**Kick-off: one-handed pruning shears**

Our dealers sell to keen gardeners and to parks crews who cut live shoots and twigs all day. They want one-handed pruning shears that leave a clean wound on living wood. We plan for 200,000 a year.

What the shears must do:

- Cut live stems up to 18 mm thick with one hand.
- Stand a hard squeeze of 300 N on the handles without anything bending or working loose.
- Open again by themselves when the hand relaxes. Closing them empty must take no more than 10 N at the hand, because users do it thousands of times a week.
- Lock shut for carrying. Shut, they go into a belt holster that takes tools up to 225 mm long.
- Weigh no more than 260 g.
- Last 30,000 cuts before anything except the cutting edge needs attention.
- Let the owner change a worn blade with a screwdriver and a spanner.

They work outdoors in rain, sap and grit, and get left in wet grass. The handles must stay comfortable and secure in a wet or gloved hand.

We are a garden-tool works. We have no dipping line, and final assembly and adjustment are done by hand at benches, so the design has to suit that. A fitter should be able to set the cutting action without special gauges.

Please come back with a layout, the load cases you worked from, and a plain verdict on each point above. If something falls short or can only be settled by a test, say so.

The designer's answer:

**What the hand and the stem ask for**

Live wood decides the cutting action. An anvil tool presses the stem against a flat and bruises the side that stays on the plant. A bypass tool slices past a hook, so I take that, and accept that its two edges must be held together sideways.

The holster allows 225 mm. I put the jaw tips 63 to 67 mm from the pivot and the handle ends about 140 mm behind it, which comes to about 205 mm shut. A palm centred 35 mm from the end then pulls at 105 mm. With the jaws open 50 degrees, an 18 mm stem settles 32 mm from the pivot. By these radii the leverage is 105/32 = 3.3, and a 300 N squeeze puts about 980 N on the stem. The pivot carries the sum, about 1,280 N.

A compound linkage could double the leverage, but the handles would then swing about twice as far for the same jaw movement. The hand has no such travel to spare. Two plain levers stay.

The opening angle is a real compromise. At 50 degrees the tips stand 50 mm apart and the grips span about 120 mm at the palm, which is wide for a small hand. Stopping 12 degrees earlier would bring the span to about 105 mm, but the 18 mm stem would then sit 41 mm from the pivot and the leverage would drop to 2.6. I keep the 50 degrees for now; the span stays open under comfort and hold.

**Steel at the pivot, aluminium in the hand**

The jaws must be hard, but the handles must fill a palm. A solid steel arm of 14 x 17 x 90 mm weighs 168 g, and two of them alone exceed 260 g. So each lever is a flat steel jaw with a tang, fixed in a die-cast A380 handle with a U-shaped arm. The castings end short of the pivot, and only steel carries the bending there.

The blade is O1 tool steel, 3.5 mm thick, hardened to 58 HRC. Its narrowest neck, about 12.5 mm wide, lies 22 mm from the pivot: 300 x 83 / (3.5 x 12.5²/6) gives about 270 MPa, which is easy for hardened steel. The hook is hardened C45, 4 mm thick, and sees about 120 MPa beside its lock slot. Both are blanked from strip, so each has one thickness and rounded corners. After hardening they are ground and chrome plated, and the blade gets its final edge last.

The castings' necks are the critical sections. I estimate a section modulus of 175 mm³ for the upper one. With the hand slid out to 120 mm, 300 N acts 55 mm beyond the neck and gives about 95 MPa, some 60% of the alloy's yield. The upper arm's channel is shallow there for that reason. The lower arm is thinner from rim to back, and its stress has still to be worked out.

The joints need care. Two M4 screws in 4.3 mm holes, 19.6 mm apart, would let the lower handle rock about 1 mm at the hand each way before they bear. So the tangs sit in cast pockets with small crush pads, five for the blade and four for the hook, that touch the steel from the start. The screws mainly hold the blade down, and they let the owner change it. The hook isn't a wearing part in the same way, so two 4 mm rivets hold it for good.

**Keeping two edges together**

The blade turns on a ground 7.95 mm journal in an 8 mm bore. The bolt has a square that sits in a broached hole in the hook, so blade movement can't unwind the nut, and the fitter needs only one spanner. A nylon-insert nut holds the setting, about 0.03 mm of end play.

If the nut alone pressed the jaws together, it would bind the pivot. Instead the blade's back leans 0.2 mm toward the hook from heel to tip, which takes up the play and presses the edges where they cross. The fitter tightens until the edges wipe to the tip and the open blade still swings freely. No gauge is needed.

The hook's edge is concave and rises about 6 mm from its lowest point to the tip, which checks a stem that slides forward. A shallow groove in its sliding face takes sap.

**Opening, stopping and locking**

A coil spring between the handles opens the tool. Placed 36 mm from the pivot it shortens by 29 mm; at twice that radius it would have to shorten by about 58 mm and would buckle more easily. It is 12 mm outside, of 0.8 mm wire, with 8.5 active turns and 53 mm free length. At about 0.34 N/mm it gives 4 N open and 14 N shut. At the hand that is 14 x 35.5 / 105 = 4.7 N, or about 6 N with friction.

The spring sits over two pegs, and these also make the closing stop: a cast peg on the lower handle meets a polyurethane stud on the upper one, inside the coil. They meet 12.5 mm from seat to seat, while the spring, with unground ends, is solid at 9.2 mm. Metal on metal would jar the hand at every cut. The tips have crossed by more than 2 mm by then. Opening ends when the lower casting meets the hook's belly.

For carrying, a headed pin slides 7.4 mm along a slot in the hook and stands under a spur on the blade. The spur's face lies parallel to the slot when shut, so the spring's push, about 32 N there, goes into the slot's wall and can't drive the pin back. A nylon button moves it, held down by a small spring.

**Grips without a dipping line**

A slid-on sleeve can creep on a wet arm. I mould soft PVC, 1.5 mm thick, straight over the coated castings. Two mould pins hold each arm from inside its channel, so the castings carry two small sockets.

**Bought parts and assembly**

Screws, spring washers, plain washers and the locknut are standard. The bench order is:

1. Mould the grips and press in the stud.
2. Put the lock pin through the hook, press the hook into the upper handle and set the rivets.
3. Add the lock's button, spring and washer, and upset the pin's tail.
4. Screw the blade into the lower handle.
5. Join the halves with bolt, washer and nut, and adjust.
6. Squeeze the spring short and let it go over the pegs.

**Verdicts**

- *18 mm live stems:* the stem fits, at 3.3 to 1. Cut quality and effort are to be tested.
- *300 N squeeze:* the steel and the upper casting's neck hold by calculation; the lower casting isn't shown to hold yet. The pads will bed in slightly, and the stud takes 300 x 105 / 35.5 = 890 N if the jaws are empty. To be tested on whole tools.
- *Closing empty, 10 N:* met, about 6 N at the end of the stroke, where it is highest.
- *Self-opening:* the spring still pushes with 4 N when open. To be tested with sap in the joint.
- *Holster, 225 mm:* met, about 205 mm.
- *Mass, 260 g:* met, about 230 g.
- *30,000 cuts:* to be tested. The spring bows as the handles tilt, and I estimate 40,000 to 90,000 strokes for it. Empty closings count too, so the low end may not last 30,000 cuts: the spring needs a lower stress, or proof of its life, before release. It can be changed without tools, but that is attention too.
- *Blade change:* met as to tools: a cross-head screwdriver and a 10 mm spanner. A new blade finds the crush pads already bedded in, so its fit is to be tested.
- *Bench work:* once the grips are moulded, the order above needs hand tools and a small press, and the setting no gauge. Moulding the grips takes an injection press; whether you have one or would buy the work in is still to be asked.
- *Locking shut:* not settled. The pin holds the blade, but the lock goes in right at the elastic stop, so most tools need an extra squeeze of about 40 N, and perhaps 165 N at the worst tolerances. The spur's face must be set back to clear the pin there, with the tips still crossed; the model doesn't show that yet.
- *Wet and sap:* coatings, and the unsealed pivot's wear in grit, are to be tested. The blade's final edge is bare steel and needs wiping and oil.
- *Comfort and hold:* missed. Besides the wide span, the shut grips stand only 9 to 13 mm apart, less than a gloved finger. A fingertip curled round the lower grip can be crushed there when a stem gives way, so the arms must be set farther apart before release, though that widens the open span too. A gloved finger of about 20 mm needs 7 to 11 mm more, which takes the span at the palm from about 120 to about 130 mm. Opening the jaws less would win that back, but at the cost of leverage on the 18 mm stem. So the arms' sweep and the opening angle have to be worked out together, and both castings' necks checked for it. The model doesn't have this change yet: its shut grips still stand 9 to 13 mm apart. Comfort and hold in a wet or gloved hand are then to be tried with users.

In production I would watch the thick places in the castings' heads for porosity, the lock button for sink marks, and the grips, whose thin wall is hard to fill.

design.py (build123d, millimetres) builds the pieces and their assembly, and ends with product, the parts list, where each made piece names the folder of its shop programs. Its other words: bodies: what moves as one, the first standing still; joins: how the copies of a body hold; joints: a tree, each at 0 in the pose drawn; after: joints that move first; holds_by: the pair that keeps a setting, or hand, or load; stops: copies that meet at the end of a range; springs: their two ends; order: each copy with the way it comes from, and how far; show: about six seconds of the product at work; stands: false if it is held, hung or bolted down; set: formed after fitting; yearly: how many are made in a year; spec: the ratings, loads, sizes and flows of such a product.

FILE: design.py
"""Bypass pruning shears, open. Both levers are drawn about the pivot, with z = 0 where the jaws slide on each other."""

import math
from functools import cache

from build123d import *


STROKE = 50  # degrees from open to shut
PIVOT_HEIGHT = 109.1
BACK = Rot(180, 0, 0)
# The jaws' tips and the grips' sweeps are set so that the tips overlap by 2 while the grips are still 9 to 13 apart


def past(start, end, by=3):
    """The corner where a line from start runs out past its end."""
    point = Vector(end[:2]) + (Vector(end[:2]) - Vector(start[:2])).normalized() * by
    return point.X, point.Y, 0


# Blade. Outlines run anticlockwise through corners (x, y, radius).
BLADE_T = 3.5
CUTTING_EDGE = [(13.3, -8.3, 0), (17.3, -7.6, 22), (46.8, 7.3, 55), (52.5, 34.5, 0)]
SET = 0.2  # the blade's back leans toward the hook from heel to tip: this takes up the end play and presses the edges together
SPINE, HEEL = (-4, 13.4, 50), (10.6, -8.7, 2)
SPUR = [(-18.4, 4.2, 1.8), (-17.7, -0.7, 1.2), (-11.9, 1.4, 2.4), (-11.6, -5.5, 9)]
TANG = [(-6.6, -13.5, 12), (-6.6, -27.5, 7), (-23.2, -34.2, 6), (-17.5, -48, 6), (-5, -36.6, 8), (14, -42.6, 6), (5.6, -23.4, 5), HEEL]
BLADE = [*CUTTING_EDGE, SPINE, *SPUR, *TANG]
TANG_POCKET = [(*SPUR[-1][:2], 0), *TANG]
SCREWS = [(-14.6, -37), (4.6, -33)]
SCREW_D, SCREW_L, SCREW_HOLE, SCREW_WASHER_T = 4, 12, 4.3, 0.9  # ISO 7045 M4 on DIN 127 spring washers
# Ground bevels: the wheel's path, the height there, and the slope
EDGE_PATH = [*CUTTING_EDGE[:-1], past(*CUTTING_EDGE[-2:])]
BLADE_BEVELS = [(EDGE_PATH, 0.3, 10), (EDGE_PATH, -SET, 28),
                ([past(SPINE, CUTTING_EDGE[-1]), SPINE, past(SPINE, SPUR[0])], 2.3, 30),
                ([(10, -27, 0), (5.6, -23.4, 3), HEEL, (13.5, -11, 0)], 2.7, 30)]

# Hook
HOOK_T = 4
HOOK_EDGE = [(62, -14.7, 0.8), (39.4, -23.5, 43), (19.2, -16.9, 14), (12, -4, 10)]
HOOK_TANG = [(-2.2, 14.8, 20), (-23.5, 26.8, 8), (-41, 25.2, 4.8), (-41, 15, 4.8), (-28, 12, 8)]
HOOK = [(-7.5, -11, 12), (19, -32, 30), (43, -34.2, 50), (63.6, -24, 5), *HOOK_EDGE, (11.5, 6, 12), *HOOK_TANG]
LAND_PATH = [past(*HOOK_EDGE[1::-1]), *HOOK_EDGE[1:3], past(*HOOK_EDGE[2:], -4)]
HOOK_BEVELS = [([(1, -28.5, 0), (10.5, -26.2, 3), (19.5, -32, 28), (42.5, -35, 60), (67.3, -25, 0)], -2.1, 17),
               (LAND_PATH, -0.9, -55)]
LAND_CUT, LAND_H = 0.2, 1.3  # the counter edge is cut clean of the blank's sheared rim
GROOVE_D, GROOVE_DEPTH = 2, 0.4  # sap groove, along the top of the chamfer
GROOVE_FROM_PATH = HOOK_BEVELS[0][1] / -math.tan(math.radians(HOOK_BEVELS[0][2]))
RIVETS = [(-24, 19), (-36.5, 20)]
RIVET_D, RIVET_HOLE, RIVET_END_D, RIVET_END_H = 4, 4.2, 5.3, 0.9  # setting swells the shanks until they fill their holes
RIVET_SINK_D, RIVET_HEAD_D = 7, 6.4  # countersunk in the hook's back

# Pivot
PIVOT_D, PIVOT_PLAY, END_PLAY = 8, 0.05, 0.03  # the locknut sets the end play
HEAD_D, HEAD_H, HEAD_TOP_D, HEAD_RIM = 19.4, 3, 15, 1.2
RING_D, RING_W, RING_DEPTH = 11.7, 0.9, 0.4
# The bolt's square keys it in the hook's broached 1/4 inch hole; the play takes up the scatter of the headed flats and the plating
SHANK_L, SQUARE, SQUARE_R, SQUARE_L, SQUARE_PLAY = 3.3, 6.15, 1.3, 3.8, 0.2
THREAD_D, THREAD_PITCH, BOLT_L, WASHER_T = 6, 1, 17.5, 1.6  # M6 for an ISO 7040 locknut on an ISO 7089 washer

# Slide lock: its pin runs in the hook's slot and stands under the blade's spur when the jaws are shut
LOCK_AT, LOCK_ANGLE, LOCK_TRAVEL, SLOT_W = Vector(-18.6, 13.2), -30, 7.4, 5.2
LOCK_WAY = Vector(1, 0).rotate(Axis.Z, LOCK_ANGLE)
LOCK_D, LOCK_HEAD_D, LOCK_HEAD_H, LOCK_STEM_D, LOCK_TAIL_D, LOCK_END_D, LOCK_END_H = 5, 6.5, 3, 4, 3, 4.4, 0.6
KEY_AT, KEY_H = 4, 2.5  # the button's key runs in the slot ahead of the pin
SLOT_MID, SLOT_L = LOCK_AT + LOCK_WAY * (LOCK_TRAVEL + KEY_AT) / 2, LOCK_TRAVEL + KEY_AT - (SLOT_W - LOCK_D)
# Its thumb button lies on the hook's back, with x toward the pivot; the ribs are (x, height)
BUTTON = [(6.8, 4.6, 4), (-2, 5.6, 10), (-12.5, 3.7, 3), (-12.5, -3.7, 3), (-2, -5.6, 10), (6.8, -4.6, 4)]
BUTTON_SIDE = [(8, 0), (8, 2), (4.4, 6.8), (-10.5, 6.8), (-13, 5), (-13, 0)]
BUTTON_RIBS, BUTTON_CORING = [(-5.4, 8), (-7.4, 9), (-9.4, 9.8)], [(-5.3, 2.6, 1), (-10.8, 2, 1), (-10.8, -2, 1), (-5.3, -2.6, 1)]
BUTTON_H, BUTTON_CROWN_R, BUTTON_FLOOR, BUTTON_WELL = 10, 5.7, 1.2, 7.3
# A light spring in the button's well, under an ISO 7089 M3 washer, presses it on the hook with 15 N
LOCK_SPRING_D, LOCK_SPRING_WIRE, LOCK_SPRING_COILS, LOCK_SPRING_FREE, LOCK_SPRING_L, LOCK_WASHER_T = 6.2, 0.7, 2.5, 7.4, 4.4, 0.5

# Die-cast heads of the handles
DRAFT, POCKET_DRAFT, POCKET_PLAY, CROWN_R, EDGE_R = 2, 3, 0.25, 3.6, 1.2
UPPER_HALF, LOWER_HALF = 7, 6.8
UPPER_HEAD = [(-48, 8.9, 0), (-17.2, 6.8, 0), (-7.4, 17.6, 0), (-38.6, 36.2, 0), (-48, 28, 0)]
LOWER_HEAD = [(-25, -55.6, 0), (-6, -42.5, 28), (12.2, -42.2, 6), (12, -27.5, 6), (7.5, -20.5, 3),
              (-5.5, -25.5, 1.5), (-6.8, -17, 1.8), (-25.2, -36.1, 6), (-32, -41, 0)]
CORINGS = [[(-9.5, -39.5, 2), (-0.5, -38, 2), (0, -27, 2), (-9.5, -27.5, 2)], [(-21, -50, 1.3), (-13, -43, 1.3), (-25, -38.5, 1.3)]]  # in the lower head's back
CORING_DEPTH, BOSS_D, BOSS_H = 3.5, 8, 1
# Crush pads in the pockets' walls grip the tangs without play and take the hand's moment off screws and rivets
PAD_R, PAD_H, PAD_DRAFT = 5, 4.5, 0.5
BLADE_PADS = [(-7.8, -23.5), (-15.4, -30), (-12.2, -44.1), (2.7, -39.9), (9, -28.5)]
HOOK_PADS = [(-37.5, 26.4), (-30.5, 27.2), (-37, 13.1), (-28.5, 10.7)]
FIN_END = -25.5  # the hook's tang lies open from here to the nose
SPUR_ROOM_R, SPUR_ROOM_H = 19, 4

# Grips: rows of (inner rim x, y, back x, y, half width, depth of the channel) from the head to the tail
GRIP_WALL, RIM_R = 1.5, 3  # soft PVC, moulded over the castings instead of dipped
TAIL = [(1, 0), (0.82, 0.13), (0.55, 0.23), (0.2, 0.28)]  # the end's dome: size and advance, as parts of the last section
UPPER_ROWS = ((-43.9, 7.7, -42.6, 34, 7.8, 14), (-51, 8.2, -50, 28, 8.4, 8), (-59, 8.8, -58.5, 24.3, 9.3, 3.4), (-68, 10, -67.5, 25, 9.8, 3),
              (-80, 12.6, -79, 29.4, 9.9, 6), (-93, 16.1, -92, 33.8, 10, 10.5), (-106, 19, -105, 36, 10, 10.5), (-119, 20.6, -118, 36.6, 10, 7.5),
              (-127, 21, -126.5, 36.3, 9.9, 3), (-132.2, 21.9, -131.3, 35, 9, -1))
LOWER_ROWS = ((-28.3, -37.4, -21.2, -54, 7.4, 7), (-36, -43.3, -29.5, -60.5, 8.2, 7), (-43.5, -51.5, -37, -66, 9, 6), (-54, -60.8, -46.7, -72.3, 9.7, 5),
              (-66, -69.2, -59.3, -78.9, 10, 4), (-75.1, -76.8, -67.9, -84.6, 10, 4), (-82.8, -85.4, -75.2, -91.7, 9.8, 4), (-89.2, -95, -80.5, -100, 9.2, 3.5),
              (-92, -101, -83, -104.5, 8.4, 1.5), (-92.4, -105, -84.8, -108, 7.2, -0.7))
SOCKETS, SOCKET_D, SOCKET_DEPTH = (14, 24), 2.6, 1.5  # stations where pins of the grip's mould hold the arm from its channel
UPPER_PULL, LOWER_PULL = (Vector(1, 0).rotate(Axis.Z, angle) for angle in (266, 133))  # the ways that the channels' slides draw

# Spring, and its two pegs. The upper one is an elastic stud, which the lower one meets squarely as the closing stop
SPRING_D, SPRING_WIRE, SPRING_COILS, SPRING_FREE = 12, 0.8, 8.5, 53
PEG_D, PEG_FOOT_D, PEG_R, PEG_H, PEG_ROOT = 7.2, 8.6, 1.2, 6, 3
STUD_D, STUD_FOOT_D, STUD_H = 7.8, 8.4, 6.5
COLLAR_D, COLLAR_H = SPRING_D - 2 * SPRING_WIRE + 0.4, 1.5  # grips the spring's end turn
STEM_D, STEM_L, STEM_FIT = 3.5, 3.3, 0.3  # pushed into a drilled hole


def seat(corner, toward, distance):
    """A spring seat on the side of a head that runs from one corner toward another; z points out of the metal."""
    along = (Vector(toward[:2]) - Vector(corner[:2])).normalized()
    return Plane(Vector(corner[:2]) + along * distance, x_dir=along, z_dir=along.cross(Vector(0, 0, 1)))


UPPER_SEAT = seat(*UPPER_HEAD[:2], 13)
LOWER_SEAT = Plane(Rot(0, 0, STROKE) * UPPER_SEAT.location * Pos(0, 0, STUD_H + PEG_H) * Rot(0, 180, 0))
SPRING_FOOT, SPRING_TOP = LOWER_SEAT.from_local_coords((0.3, 0)), UPPER_SEAT.from_local_coords((-0.3, 0))
SPRING_AXIS, SPRING_L = Plane(SPRING_FOOT, z_dir=SPRING_TOP - SPRING_FOOT), (SPRING_TOP - SPRING_FOOT).length


def outline(corners):
    """The face inside the corners, rounded by their radii."""
    with BuildSketch(mode=Mode.PRIVATE) as sketch:
        with BuildLine():
            FilletPolyline([c[:2] for c in corners], radius=[c[2] for c in corners], close=True)
        make_face()
    return sketch.face()


def path(corners):
    """The open line through the corners, rounded by their radii."""
    with BuildLine(mode=Mode.PRIVATE) as line:
        FilletPolyline([c[:2] for c in corners], radius=[c[2] for c in corners[1:-1]])
    return line.wire()


def swept(profile, corners):
    """A profile, with x to the left and y along z, run along a path."""
    start, way = Vector(corners[0][:2]), Vector(corners[1][:2]) - Vector(corners[0][:2])
    return Solid.sweep(Plane(start, x_dir=Vector(0, 0, 1).cross(way), z_dir=way) * Face(profile), path(corners))


def bevel(corners, z, angle, face):
    """What a wheel takes off: the metal left of its path slopes from z to the face; a negative angle for the underside."""
    slope, clear = math.tan(math.radians(angle)), face + math.copysign(0.1, angle)
    return swept(Wire.make_polygon([(-1, z - slope), ((clear - z) / slope, clear), (-1, clear)]), corners)


def stations(rows, inset=0.0, count=30):
    """Even steps along a grip: its inner rim, back, half width and channel depth; with an inset, all but the half width are those of the casting inside."""
    rims = Edge.make_spline([(r[0], r[1], r[5]) for r in rows])
    backs = Edge.make_spline([(r[2], r[3], r[4]) for r in rows])
    for k in range(count + 1):
        t = k / count * (1 - 0.6 * inset / rims.length)
        rim, back = (Vector((rail @ t).X, (rail @ t).Y) for rail in (rims, backs))
        across = (back - rim).normalized()
        rim_in, back_in = (across * inset / abs((rail % t).cross(Vector(0, 0, 1)).normalized().dot(across)) for rail in (rims, backs))
        depth = (rims @ t).Z
        yield rim + rim_in, back - back_in, (backs @ t).Z, depth + 0.2 * inset * min(depth, 1)


def rim_crest(half):
    """How far from the middle the two rims of a grip stand."""
    return max(half - RIM_R, half / 2)


def u_section(rim, back, half, depth, inset):
    """A handle's U section, from its two rims to its rounded back."""
    high, width, crest = (back - rim).length, half - inset, rim_crest(half)
    channel, crown = max(crest - RIM_R + inset, 0.3 * crest), min(0.5 * high, 0.8 * width)
    side = [(depth, 0.85 * channel), (0.05 * depth, channel), (0, crest), (0.03 * high, width - 0.1), (0.3 * high, width),
            (high - 0.9 * crown, width), (high - 0.16 * crown, 0.72 * width)]
    seam = (depth, 0.1 * channel)
    poles = [seam, (depth, 0.3 * channel), *side, (high + 0.08 * crown, 0), *[(h, -z) for h, z in reversed(side)], (depth, -0.2 * channel), seam]
    knots = [0] * 3 + list(range(len(poles) - 2)) + [len(poles) - 3] * 3
    return Wire([Edge.make_bspline([rim + (back - rim) * (h / high) + Vector(0, 0, z) for h, z in poles], knots, 3)])


@cache
def arm(rows, inset=0.0):
    """The body through a grip's rows; with an inset, the casting inside it."""
    steps = list(stations(rows, inset))
    sections, (rim, back, *_) = [u_section(*step, inset) for step in steps], steps[-1]
    onward = aft(rim, back) * (back - rim).length
    dome = [Pos(onward * on) * sections[-1].scale(size, about=(rim + back) / 2) for size, on in TAIL]
    return Solid.make_loft(sections) + Solid.make_loft(dome)


def aft(rim, back):
    """The direction square to a section, toward the tail."""
    normal = (back - rim).cross(Vector(0, 0, 1)).normalized()
    return normal if normal.X < 0 else -normal


def mouth(rows):
    """The plane where a grip meets its head: x runs from the rims to the back, z along the grip."""
    rim, back = Vector(rows[0][:2]), Vector(rows[0][2:4])
    return Plane(rim, x_dir=back - rim, z_dir=aft(rim, back))


def mould_pins(rows, pull):
    """The pins that reach through a grip into sockets in the floor of the casting's channel."""
    steps = list(stations(rows, GRIP_WALL))
    floors = [rim + (back - rim).normalized() * depth for rim, back, _, depth in (steps[k] for k in SOCKETS)]
    return [Solid.make_cone(SOCKET_D / 2, SOCKET_D / 2 + 0.5, 5, Plane(floor - pull * SOCKET_DEPTH, z_dir=pull)) for floor in floors]


def drafted(corners, height, angle, play=0.0):
    """An outline raised from z = 0, its sides leaning in by the angle."""
    with BuildPart(mode=Mode.PRIVATE) as block:
        with BuildSketch():
            add(outline(corners))
            if play:
                offset(amount=play)
        extrude(amount=height)
        draft(block.faces().filter_by(Plane.XY, reverse=True), Plane.XY, math.copysign(1, height) * angle)
    return block.part


def pocket(corners, depth, pads):
    """The room for a tang, from z = 0 to the depth: loose and drafted, but tight at its pads."""
    side = math.copysign(1, depth)
    with BuildPart(mode=Mode.PRIVATE) as room:
        add(drafted(corners, depth, -POCKET_DRAFT, POCKET_PLAY))
        with Locations([Plane(pad, z_dir=(0, 0, side)) for pad in pads]):
            Cone(PAD_R, 0, PAD_H, align=(Align.CENTER, Align.CENTER, Align.MIN), mode=Mode.SUBTRACT)
        add(drafted(corners, side * PAD_H, -PAD_DRAFT))
    return room.part


def make_blade():
    heel, tip = CUTTING_EDGE[0][0], CUTTING_EDGE[-1][0]
    with BuildPart() as blade:
        with BuildSketch(Plane.XY.offset(BLADE_T)):
            add(outline(BLADE))
            Circle(PIVOT_D / 2, mode=Mode.SUBTRACT)
            with Locations(SCREWS):
                Circle(SCREW_HOLE / 2, mode=Mode.SUBTRACT)
        extrude(amount=-BLADE_T - 2 * SET)
        with BuildSketch(Plane.XZ):
            Polygon((-tip, 0), (-tip, -1), (tip, -1), (tip, -SET), (heel, 0), align=None)
        extrude(amount=tip, both=True, mode=Mode.SUBTRACT)
        for ground in BLADE_BEVELS:
            add(bevel(*ground, BLADE_T), mode=Mode.SUBTRACT)
    return blade.part


def make_hook():
    with BuildPart() as hook:
        with BuildSketch():
            add(outline(HOOK))
            RectangleRounded(SQUARE + SQUARE_PLAY, SQUARE + SQUARE_PLAY, SQUARE_R, mode=Mode.SUBTRACT)
            with Locations(SLOT_MID):
                SlotCenterToCenter(SLOT_L, SLOT_W, rotation=LOCK_ANGLE, mode=Mode.SUBTRACT)
        extrude(amount=-HOOK_T)
        with Locations([Pos(x, y, -HOOK_T) * BACK for x, y in RIVETS]):
            CounterSinkHole(RIVET_HOLE / 2, RIVET_SINK_D / 2, counter_sink_angle=90)
        for ground, face in zip(HOOK_BEVELS, (0, -HOOK_T)):
            add(bevel(*ground, face), mode=Mode.SUBTRACT)
        add(swept(Wire.make_polygon([(-1, 1), (-1, -LAND_H), (LAND_CUT, -LAND_H), (LAND_CUT, 1)]), LAND_PATH), mode=Mode.SUBTRACT)
        groove = Pos(GROOVE_FROM_PATH, GROOVE_D / 2 - GROOVE_DEPTH) * Wire.make_circle(GROOVE_D / 2)
        add(swept(groove, HOOK_BEVELS[0][0]), mode=Mode.SUBTRACT)
    return hook.part


def spur_room():
    """The hollow under the upper head's nose for the blade's spur and the lock pin's head."""
    with BuildPart(mode=Mode.PRIVATE) as room:
        Cone(SPUR_ROOM_R + 0.4, SPUR_ROOM_R, SPUR_ROOM_H, align=(Align.CENTER, Align.CENTER, Align.MIN))
        with BuildSketch():
            with Locations(LOCK_AT + LOCK_WAY * LOCK_TRAVEL / 2):
                SlotCenterToCenter(LOCK_TRAVEL, LOCK_HEAD_D + 1.4, rotation=LOCK_ANGLE)
        extrude(amount=SPUR_ROOM_H, taper=2 * POCKET_DRAFT)
    return room.part


def spring_room():
    """Sinks the spring's end turns into the heads, on the side toward the pivot."""
    return Solid.make_cylinder(SPRING_D / 2 + 0.25, SPRING_L, SPRING_AXIS)


@cache
def make_upper_handle(drilled=True):
    with BuildPart() as handle:
        add(drafted(UPPER_HEAD, UPPER_HALF, DRAFT))
        fillet([e for e in handle.edges() if e.center().Y > 22 and e.center().Z > 1 and e.center().X > -47], CROWN_R)
        fillet([e for e in handle.edges() if e.center().Y < 16 and e.center().Z > 1 and e.center().X > -47], EDGE_R)
        mirror(about=Plane.XY)
        split(bisect_by=mouth(UPPER_ROWS), keep=Keep.BOTTOM)
        with BuildSketch():
            with Locations((FIN_END, RIVETS[0][1])):
                Rectangle(25, 20, align=Align.MIN)
        extrude(amount=-UPPER_HALF - 1, taper=-POCKET_DRAFT, mode=Mode.SUBTRACT)
        fillet([e for e in handle.edges(Select.LAST) if e.center().Y > 26 and e.center().Z < -1 and e.center().X < FIN_END], EDGE_R)
        add(pocket(HOOK, -UPPER_HALF - 1, HOOK_PADS), mode=Mode.SUBTRACT)
        add(spur_room(), mode=Mode.SUBTRACT)
        add(spring_room(), mode=Mode.SUBTRACT)
        add(Solid.make_cone(STUD_D / 2 + 0.4, STUD_D / 2, PEG_ROOT, UPPER_SEAT.offset(-PEG_ROOT)))
        add(arm(UPPER_ROWS, GRIP_WALL))
        add(mould_pins(UPPER_ROWS, UPPER_PULL), mode=Mode.SUBTRACT)
        if drilled:
            with Locations(RIVETS):
                Hole(RIVET_HOLE / 2)
            with Locations(UPPER_SEAT):
                Hole(STEM_D / 2, STEM_L + 0.3)
    return handle.part


@cache
def make_lower_handle(drilled=True):
    with BuildPart() as handle:
        add(drafted(LOWER_HEAD, LOWER_HALF, DRAFT))
        fillet(handle.edges().group_by(Axis.Z)[-1], EDGE_R)
        mirror(about=Plane.XY)
        split(bisect_by=mouth(LOWER_ROWS), keep=Keep.BOTTOM)
        with BuildSketch(Plane.XY.offset(-LOWER_HALF)):
            with Locations(SCREWS):
                Circle(BOSS_D / 2)
        extrude(amount=-BOSS_H, taper=15)
        for coring in CORINGS:
            add(Pos(0, 0, -LOWER_HALF) * drafted(coring, CORING_DEPTH, 2 * POCKET_DRAFT), mode=Mode.SUBTRACT)
            fillet(handle.edges(Select.LAST).group_by(Axis.Z)[-1], 0.8)
        # The hook's back meets this face as the opening stop
        add(drafted(HOOK, -LOWER_HALF - 1, -1), mode=Mode.SUBTRACT)
        add(spring_room(), mode=Mode.SUBTRACT)
        add(LOWER_SEAT.offset(-PEG_ROOT) * peg(PEG_H + PEG_ROOT, PEG_FOOT_D, PEG_D))
        add(pocket(TANG_POCKET, LOWER_HALF + 1, BLADE_PADS), mode=Mode.SUBTRACT)
        add(arm(LOWER_ROWS, GRIP_WALL))
        add(mould_pins(LOWER_ROWS, LOWER_PULL), mode=Mode.SUBTRACT)
        if drilled:
            with Locations(SCREWS):
                Hole(SCREW_D / 2)
    return handle.part


def peg(height, foot_d, top_d):
    """A round-ended peg that stands on z = 0."""
    with BuildPart(mode=Mode.PRIVATE) as post:
        add(turned([(0, 0), (foot_d / 2, 0), (top_d / 2, height), (0, height)]))
        fillet(post.edges().sort_by(Axis.Z)[-1], PEG_R)
    return post.part


def envelope(rows):
    """The outside of a grip: its channel is closed against the head."""
    _, _, half, depth = next(stations(rows))
    with BuildPart(mode=Mode.PRIVATE) as body:
        add(arm(rows))
        with BuildSketch(mouth(rows)):
            with Locations((0.8, 0)):
                Rectangle(depth + 0.2, 2 * rim_crest(half), align=(Align.MIN, Align.CENTER))
        extrude(amount=GRIP_WALL)
    return body.part


def make_upper_grip():
    return envelope(UPPER_ROWS) - mould_pins(UPPER_ROWS, UPPER_PULL) - arm(UPPER_ROWS, GRIP_WALL)


def make_lower_grip():
    return envelope(LOWER_ROWS) - mould_pins(LOWER_ROWS, LOWER_PULL) - arm(LOWER_ROWS, GRIP_WALL)


def turned(profile):
    """A round piece from its half section, as (radius, z)."""
    with BuildPart(mode=Mode.PRIVATE) as part:
        with BuildSketch(Plane.XZ):
            Polygon(*profile, align=None)
        revolve(axis=Axis.Z)
    return part.part


BOLT_HEAD = [(0, HEAD_H), (RING_D / 2 - RING_W / 2, HEAD_H), (RING_D / 2, HEAD_H - RING_DEPTH), (RING_D / 2 + RING_W / 2, HEAD_H),
             (HEAD_TOP_D / 2, HEAD_H), (HEAD_D / 2, HEAD_RIM), (HEAD_D / 2, 0)]

def make_pivot_bolt():
    shank, neck, thread_from = (PIVOT_D - PIVOT_PLAY) / 2, (THREAD_D - 0.65 * THREAD_PITCH) / 2, SHANK_L + SQUARE_L + THREAD_PITCH
    with BuildPart() as bolt:
        add(turned([*BOLT_HEAD, (shank, 0), (shank, -SHANK_L), (neck, -SHANK_L), (neck, -thread_from),
                    (THREAD_D / 2, -thread_from), (THREAD_D / 2, -BOLT_L), (0, -BOLT_L)]))
        with BuildSketch(Plane.XY.offset(-SHANK_L)):
            RectangleRounded(SQUARE, SQUARE, SQUARE_R)
        extrude(amount=-SQUARE_L)
    return bolt.part

RIVET_GRIP = HOOK_T + UPPER_HALF


def rivet_head(shank):
    """The half section of a rivet's head, from the hook's back to a shank of that diameter."""
    return [(0, 0.1), (RIVET_HEAD_D / 2, 0.1), *[(d / 2, (RIVET_SINK_D - d) / 2) for d in (RIVET_HEAD_D, shank)]]


def make_rivet():
    return turned([*rivet_head(RIVET_HOLE), (RIVET_HOLE / 2, RIVET_GRIP), (RIVET_END_D / 2, RIVET_GRIP),
                   (RIVET_END_D / 2, RIVET_GRIP + RIVET_END_H), (0, RIVET_GRIP + RIVET_END_H)])


def make_stop_stud():
    stem = (STEM_D + STEM_FIT) / 2
    with BuildPart() as stud:
        add(peg(STUD_H, STUD_FOOT_D, STUD_D))
        add(turned([(0, -STEM_L), (stem - 0.4, -STEM_L), (stem, 1 - STEM_L), (stem, 0), (COLLAR_D / 2, 0), (COLLAR_D / 2, COLLAR_H),
                    (STUD_D / 2, 2 * COLLAR_H), (0, 2 * COLLAR_H)]))
    return stud.part


LOCK_L = BUTTON_FLOOR + LOCK_SPRING_L  # from the hook's back to the washer
LOCK_BODY = [(0, -HOOK_T - LOCK_HEAD_H), (LOCK_HEAD_D / 2 - 0.4, -HOOK_T - LOCK_HEAD_H), (LOCK_HEAD_D / 2, 0.4 - HOOK_T - LOCK_HEAD_H), (LOCK_HEAD_D / 2, -HOOK_T),
             (LOCK_D / 2, -HOOK_T), (LOCK_D / 2, -0.5), (LOCK_STEM_D / 2, -0.2), (LOCK_STEM_D / 2, LOCK_L), (LOCK_TAIL_D / 2, LOCK_L)]


def make_lock_pin():
    end = LOCK_L + LOCK_WASHER_T
    return turned([*LOCK_BODY, (LOCK_TAIL_D / 2, end), (LOCK_END_D / 2, end), (LOCK_END_D / 2, end + LOCK_END_H), (0, end + LOCK_END_H)])


def button_coring():
    return drafted(BUTTON_CORING, 5, POCKET_DRAFT)


def make_lock_button():
    with BuildPart() as button:
        with BuildSketch(Plane.XZ):
            Polygon(*BUTTON_SIDE, align=None)
            with Locations(BUTTON_RIBS):
                Trapezoid(4.4, 4, 65, align=(Align.CENTER, Align.MAX))
        extrude(amount=6, both=True)
        add(drafted(BUTTON, BUTTON_H, 1), mode=Mode.INTERSECT)
        with BuildSketch(Plane.YZ):
            SlotOverall(2 * BUTTON_H, 2 * BUTTON_CROWN_R, rotation=90)
        extrude(amount=15, both=True, mode=Mode.INTERSECT)
        add(button_coring(), mode=Mode.SUBTRACT)
        with BuildSketch(Plane.XY.offset(BUTTON_FLOOR)):
            Circle(BUTTON_WELL / 2)
        extrude(amount=BUTTON_H, taper=-1, mode=Mode.SUBTRACT)
        Hole(LOCK_STEM_D / 2 + 0.1)
        with BuildSketch():
            with Locations((KEY_AT, 0)):
                Circle(LOCK_D / 2)
            split(bisect_by=Plane.YZ.offset(LOCK_D / 2 + 0.3))
        extrude(amount=-KEY_H)
    return button.part


def ring(outer, bore, height):
    with BuildPart(mode=Mode.PRIVATE) as part:
        with BuildSketch():
            Circle(outer / 2)
            Circle(bore / 2, mode=Mode.SUBTRACT)
        extrude(amount=height)
    return part.part


def make_spring():
    return ring(SPRING_D, SPRING_D - 2 * SPRING_WIRE, SPRING_L)


def make_lock_spring():
    return ring(LOCK_SPRING_D, LOCK_SPRING_D - 2 * LOCK_SPRING_WIRE, LOCK_SPRING_L)


def make_screw_washer():
    """DIN 127 M4, pressed flat."""
    return ring(7.6, 4.1, SCREW_WASHER_T) - Pos(3, 0) * Box(3, 0.4, 3)


def make_screw():
    """ISO 7045 M4, cross recess."""
    with BuildPart() as screw:
        Cylinder(4, 3.1, align=(Align.CENTER, Align.CENTER, Align.MIN))
        fillet(screw.edges().sort_by(Axis.Z)[-1], 1.7)
        Cylinder(SCREW_D / 2, SCREW_L, align=(Align.CENTER, Align.CENTER, Align.MAX))
        for turn in (0, 90):
            with BuildSketch(Plane.XZ.rotated((0, 0, turn))):
                Polygon((-2.3, 3.1), (-0.6, 0.9), (0.6, 0.9), (2.3, 3.1), align=None)
            extrude(amount=0.5, both=True, mode=Mode.SUBTRACT)
    return screw.part


def make_locknut():
    """ISO 7040 M6."""
    with BuildPart() as nut:
        with BuildSketch():
            RegularPolygon(5, 6, major_radius=False)
        extrude(amount=5.2)
        add(turned([(0, 0), (5, 0), (5.8, 0.6), (5.8, 4.6), (5, 5.2), (0, 5.2)]), mode=Mode.INTERSECT)
        add(turned([(0, 5.2), (4.7, 5.2), (4, 7), (0, 7)]))
        Hole(THREAD_D / 2)
    return nut.part


POSE = Pos(0, 0, PIVOT_HEIGHT) * Rot(90, 0, 0)
LOCK = POSE * Pos(LOCK_AT.X, LOCK_AT.Y, -HOOK_T) * Rot(0, 0, LOCK_ANGLE) * BACK

if __name__ == "__main__":
    screw, screw_washer, rivet = make_screw(), make_screw_washer(), make_rivet()
    assembly = Compound(children=[
        POSE * make_hook(),  # Hook-1
        POSE * make_upper_handle(),  # Upper handle-1
        POSE * make_upper_grip(),  # Upper grip-1
        *[POSE * Pos(x, y, -HOOK_T) * rivet for x, y in RIVETS],  # Rivet
        POSE * UPPER_SEAT.location * make_stop_stud(),  # Stop stud-1
        POSE * make_blade(),  # Blade-1
        POSE * make_lower_handle(),  # Lower handle-1
        POSE * make_lower_grip(),  # Lower grip-1
        *[POSE * Pos(x, y, BLADE_T) * screw_washer for x, y in SCREWS],  # Spring washer
        *[POSE * Pos(x, y, BLADE_T + SCREW_WASHER_T) * screw for x, y in SCREWS],  # Blade screw
        POSE * Pos(0, 0, BLADE_T + END_PLAY) * make_pivot_bolt(),  # Pivot bolt-1
        POSE * Pos(0, 0, -HOOK_T) * BACK * ring(12, 6.4, WASHER_T),  # Washer-1
        POSE * Pos(0, 0, -HOOK_T - WASHER_T) * BACK * make_locknut(),  # Locknut-1
        LOCK * make_lock_pin(),  # Lock pin-1
        LOCK * make_lock_button(),  # Lock button-1
        LOCK * Pos(0, 0, BUTTON_FLOOR) * make_lock_spring(),  # Lock spring-1
        LOCK * Pos(0, 0, LOCK_L) * ring(7, 3.2, LOCK_WASHER_T),  # Lock washer-1
        POSE * SPRING_AXIS.location * make_spring(),  # Spring-1
    ])


def way(v):
    """A direction of the levers' drawing, in the product's frame."""
    return [v.X, -v.Z, v.Y]


def at(v):
    """A point of the levers' drawing, in the product's frame."""
    return [v.X, -v.Z, v.Y + PIVOT_HEIGHT]


FRONT, REAR = [0, -1, 0], [0, 1, 0]
product = {
    "name": "Bypass pruning shears",
    "yearly": 200000,
    "pieces": {
        "Blade": {"folder": "blade", "material": "tool steel O1", "finish": "chrome"},
        "Hook": {"folder": "hook", "material": "steel C45", "finish": "chrome"},
        "Upper handle": {"folder": "upper_handle", "material": "aluminium A380", "finish": "#a6a8ad paint"},
        "Lower handle": {"folder": "lower_handle", "material": "aluminium A380", "finish": "#a6a8ad paint"},
        "Upper grip": {"folder": "upper_grip", "material": "PVC", "finish": "#dc1820 plastic"},
        "Lower grip": {"folder": "lower_grip", "material": "PVC", "finish": "#dc1820 plastic"},
        "Pivot bolt": {"folder": "pivot_bolt", "material": "bolt steel 23MnB4", "finish": "nickel",
                       "threads": [{"male": True, "d": THREAD_D, "pitch": THREAD_PITCH, "from": [0, 0, -SHANK_L - SQUARE_L - THREAD_PITCH], "to": [0, 0, -BOLT_L]}]},
        "Rivet": {"folder": "rivet", "material": "cold-heading steel C10C", "finish": "zinc steel", "set": True},
        "Stop stud": {"folder": "stop_stud", "material": "TPU", "finish": "black plastic"},  # 55 Shore D
        "Lock pin": {"folder": "lock_pin", "material": "cold-heading steel C10C", "finish": "zinc steel", "set": True},
        "Lock button": {"folder": "lock_button", "material": "PA6", "finish": "black plastic"},
        "Lock spring": {"folder": "lock_spring", "material": "stainless steel 304", "finish": "stainless steel"},
        "Spring": {"folder": "spring", "material": "spring steel", "finish": "zinc steel"},
        "Blade screw": {"bought": f"ISO7045 M{SCREW_D}x{SCREW_L}", "finish": "stainless steel"},
        "Spring washer": {"bought": "DIN 127 spring lock washer M4", "material": "stainless steel 304", "finish": "stainless steel", "grams": 0.2},
        "Washer": {"bought": "ISO7089 M6"},
        "Locknut": {"bought": "ISO7040 M6"},
        "Lock washer": {"bought": "ISO7089 M3"},
    },
    "bodies": {
        "hook lever": ["Hook-1"],
        "blade lever": ["Blade-1", "Lower handle-1", "Lower grip-1", "Spring washer-1", "Spring washer-2", "Blade screw-1", "Blade screw-2"],
        "lock": ["Lock pin-1", "Lock button-1", "Lock spring-1", "Lock washer-1"],
    },
    "joins": [["Upper grip-1", "Upper handle-1", "overmould"], ["Lower grip-1", "Lower handle-1", "overmould"],
              ["Rivet-1", "Upper handle-1", "stake"], ["Rivet-2", "Upper handle-1", "stake"],
              ["Stop stud-1", "Upper handle-1", "press"], ["Lock pin-1", "Lock washer-1", "stake"]],  # the rivets also clamp the hook
    "joints": [
        {"name": "squeeze", "type": "hinge", "on": "hook lever", "moves": "blade lever", "at": at(Vector()), "axis": REAR, "range": [0, STROKE]},
        {"name": "lock", "type": "slide", "on": "hook lever", "moves": "lock", "at": at(LOCK_AT), "axis": way(LOCK_WAY), "range": [0, LOCK_TRAVEL],
         "after": {"squeeze": STROKE}, "holds_by": ["Lock button-1", "Hook-1"]},
    ],
    "stops": [{"joint": "squeeze", "at": 0, "between": ["Lower handle-1", "Hook-1"]},
              {"joint": "squeeze", "at": STROKE, "between": ["Lower handle-1", "Stop stud-1"]},
              {"joint": "lock", "at": 0, "between": ["Lock pin-1", "Hook-1"]},
              {"joint": "lock", "at": LOCK_TRAVEL, "between": ["Lock button-1", "Hook-1"]}],
    "springs": [{"copy": "Spring-1", "from": ["blade lever", at(SPRING_FOOT)], "to": ["hook lever", at(SPRING_TOP)]}],
    "order": [
        {"put": ["Hook-1"]},
        {"put": ["Lock pin-1"], "from": FRONT, "travel": 15},
        # Neither grip is slid on: each is moulded in place on its handle
        {"group": "upper handle", "steps": [{"put": ["Upper handle-1"]}, {"put": ["Upper grip-1"], "from": [-1, 0, 0], "travel": 100},
                                            {"put": ["Stop stud-1"], "from": way(UPPER_SEAT.z_dir), "travel": 10}]},
        {"put": ["@upper handle"], "from": FRONT, "travel": 25},
        {"put": ["Rivet-1", "Rivet-2"], "from": REAR, "travel": 20},
        {"put": ["Lock button-1"], "from": REAR, "travel": 15},
        {"put": ["Lock spring-1"], "from": REAR, "travel": 15},
        {"put": ["Lock washer-1"], "from": REAR, "travel": 15},  # staked with the lock pushed home, where an anvil reaches the pin's head
        {"group": "blade lever", "steps": [{"put": ["Lower handle-1"]}, {"put": ["Lower grip-1"], "from": [-1, 0, -1], "travel": 100},
                                           {"put": ["Blade-1"], "from": FRONT, "travel": 15},
                                           {"put": ["Spring washer-1", "Spring washer-2"], "from": FRONT, "travel": 15},
                                           {"put": ["Blade screw-1", "Blade screw-2"], "from": FRONT, "travel": 15}]},
        {"put": ["@blade lever"], "path": [[0, 0, -4], [0, -25, 0]]},
        {"put": ["Pivot bolt-1"], "from": FRONT, "travel": 25},
        {"put": ["Washer-1"], "from": REAR, "travel": 15},
        {"put": ["Locknut-1"], "from": REAR, "travel": 15},
        {"put": ["Spring-1"], "from": FRONT, "travel": 20},  # squeezed short, and let go over both pegs
    ],
    "show": [{"move": {"squeeze": STROKE}, "seconds": 0.9}, {"move": {"squeeze": 0}, "seconds": 0.7}, {"move": {"squeeze": STROKE}, "seconds": 0.9},
             {"move": {"lock": LOCK_TRAVEL}, "seconds": 1}, {"move": {"lock": 0}, "seconds": 1}, {"move": {"squeeze": 0}, "seconds": 1}],
    "stands": False,
    "spec": {"grams": 230, "loads": [{"joint": "squeeze", "newtons": 300}]},
}
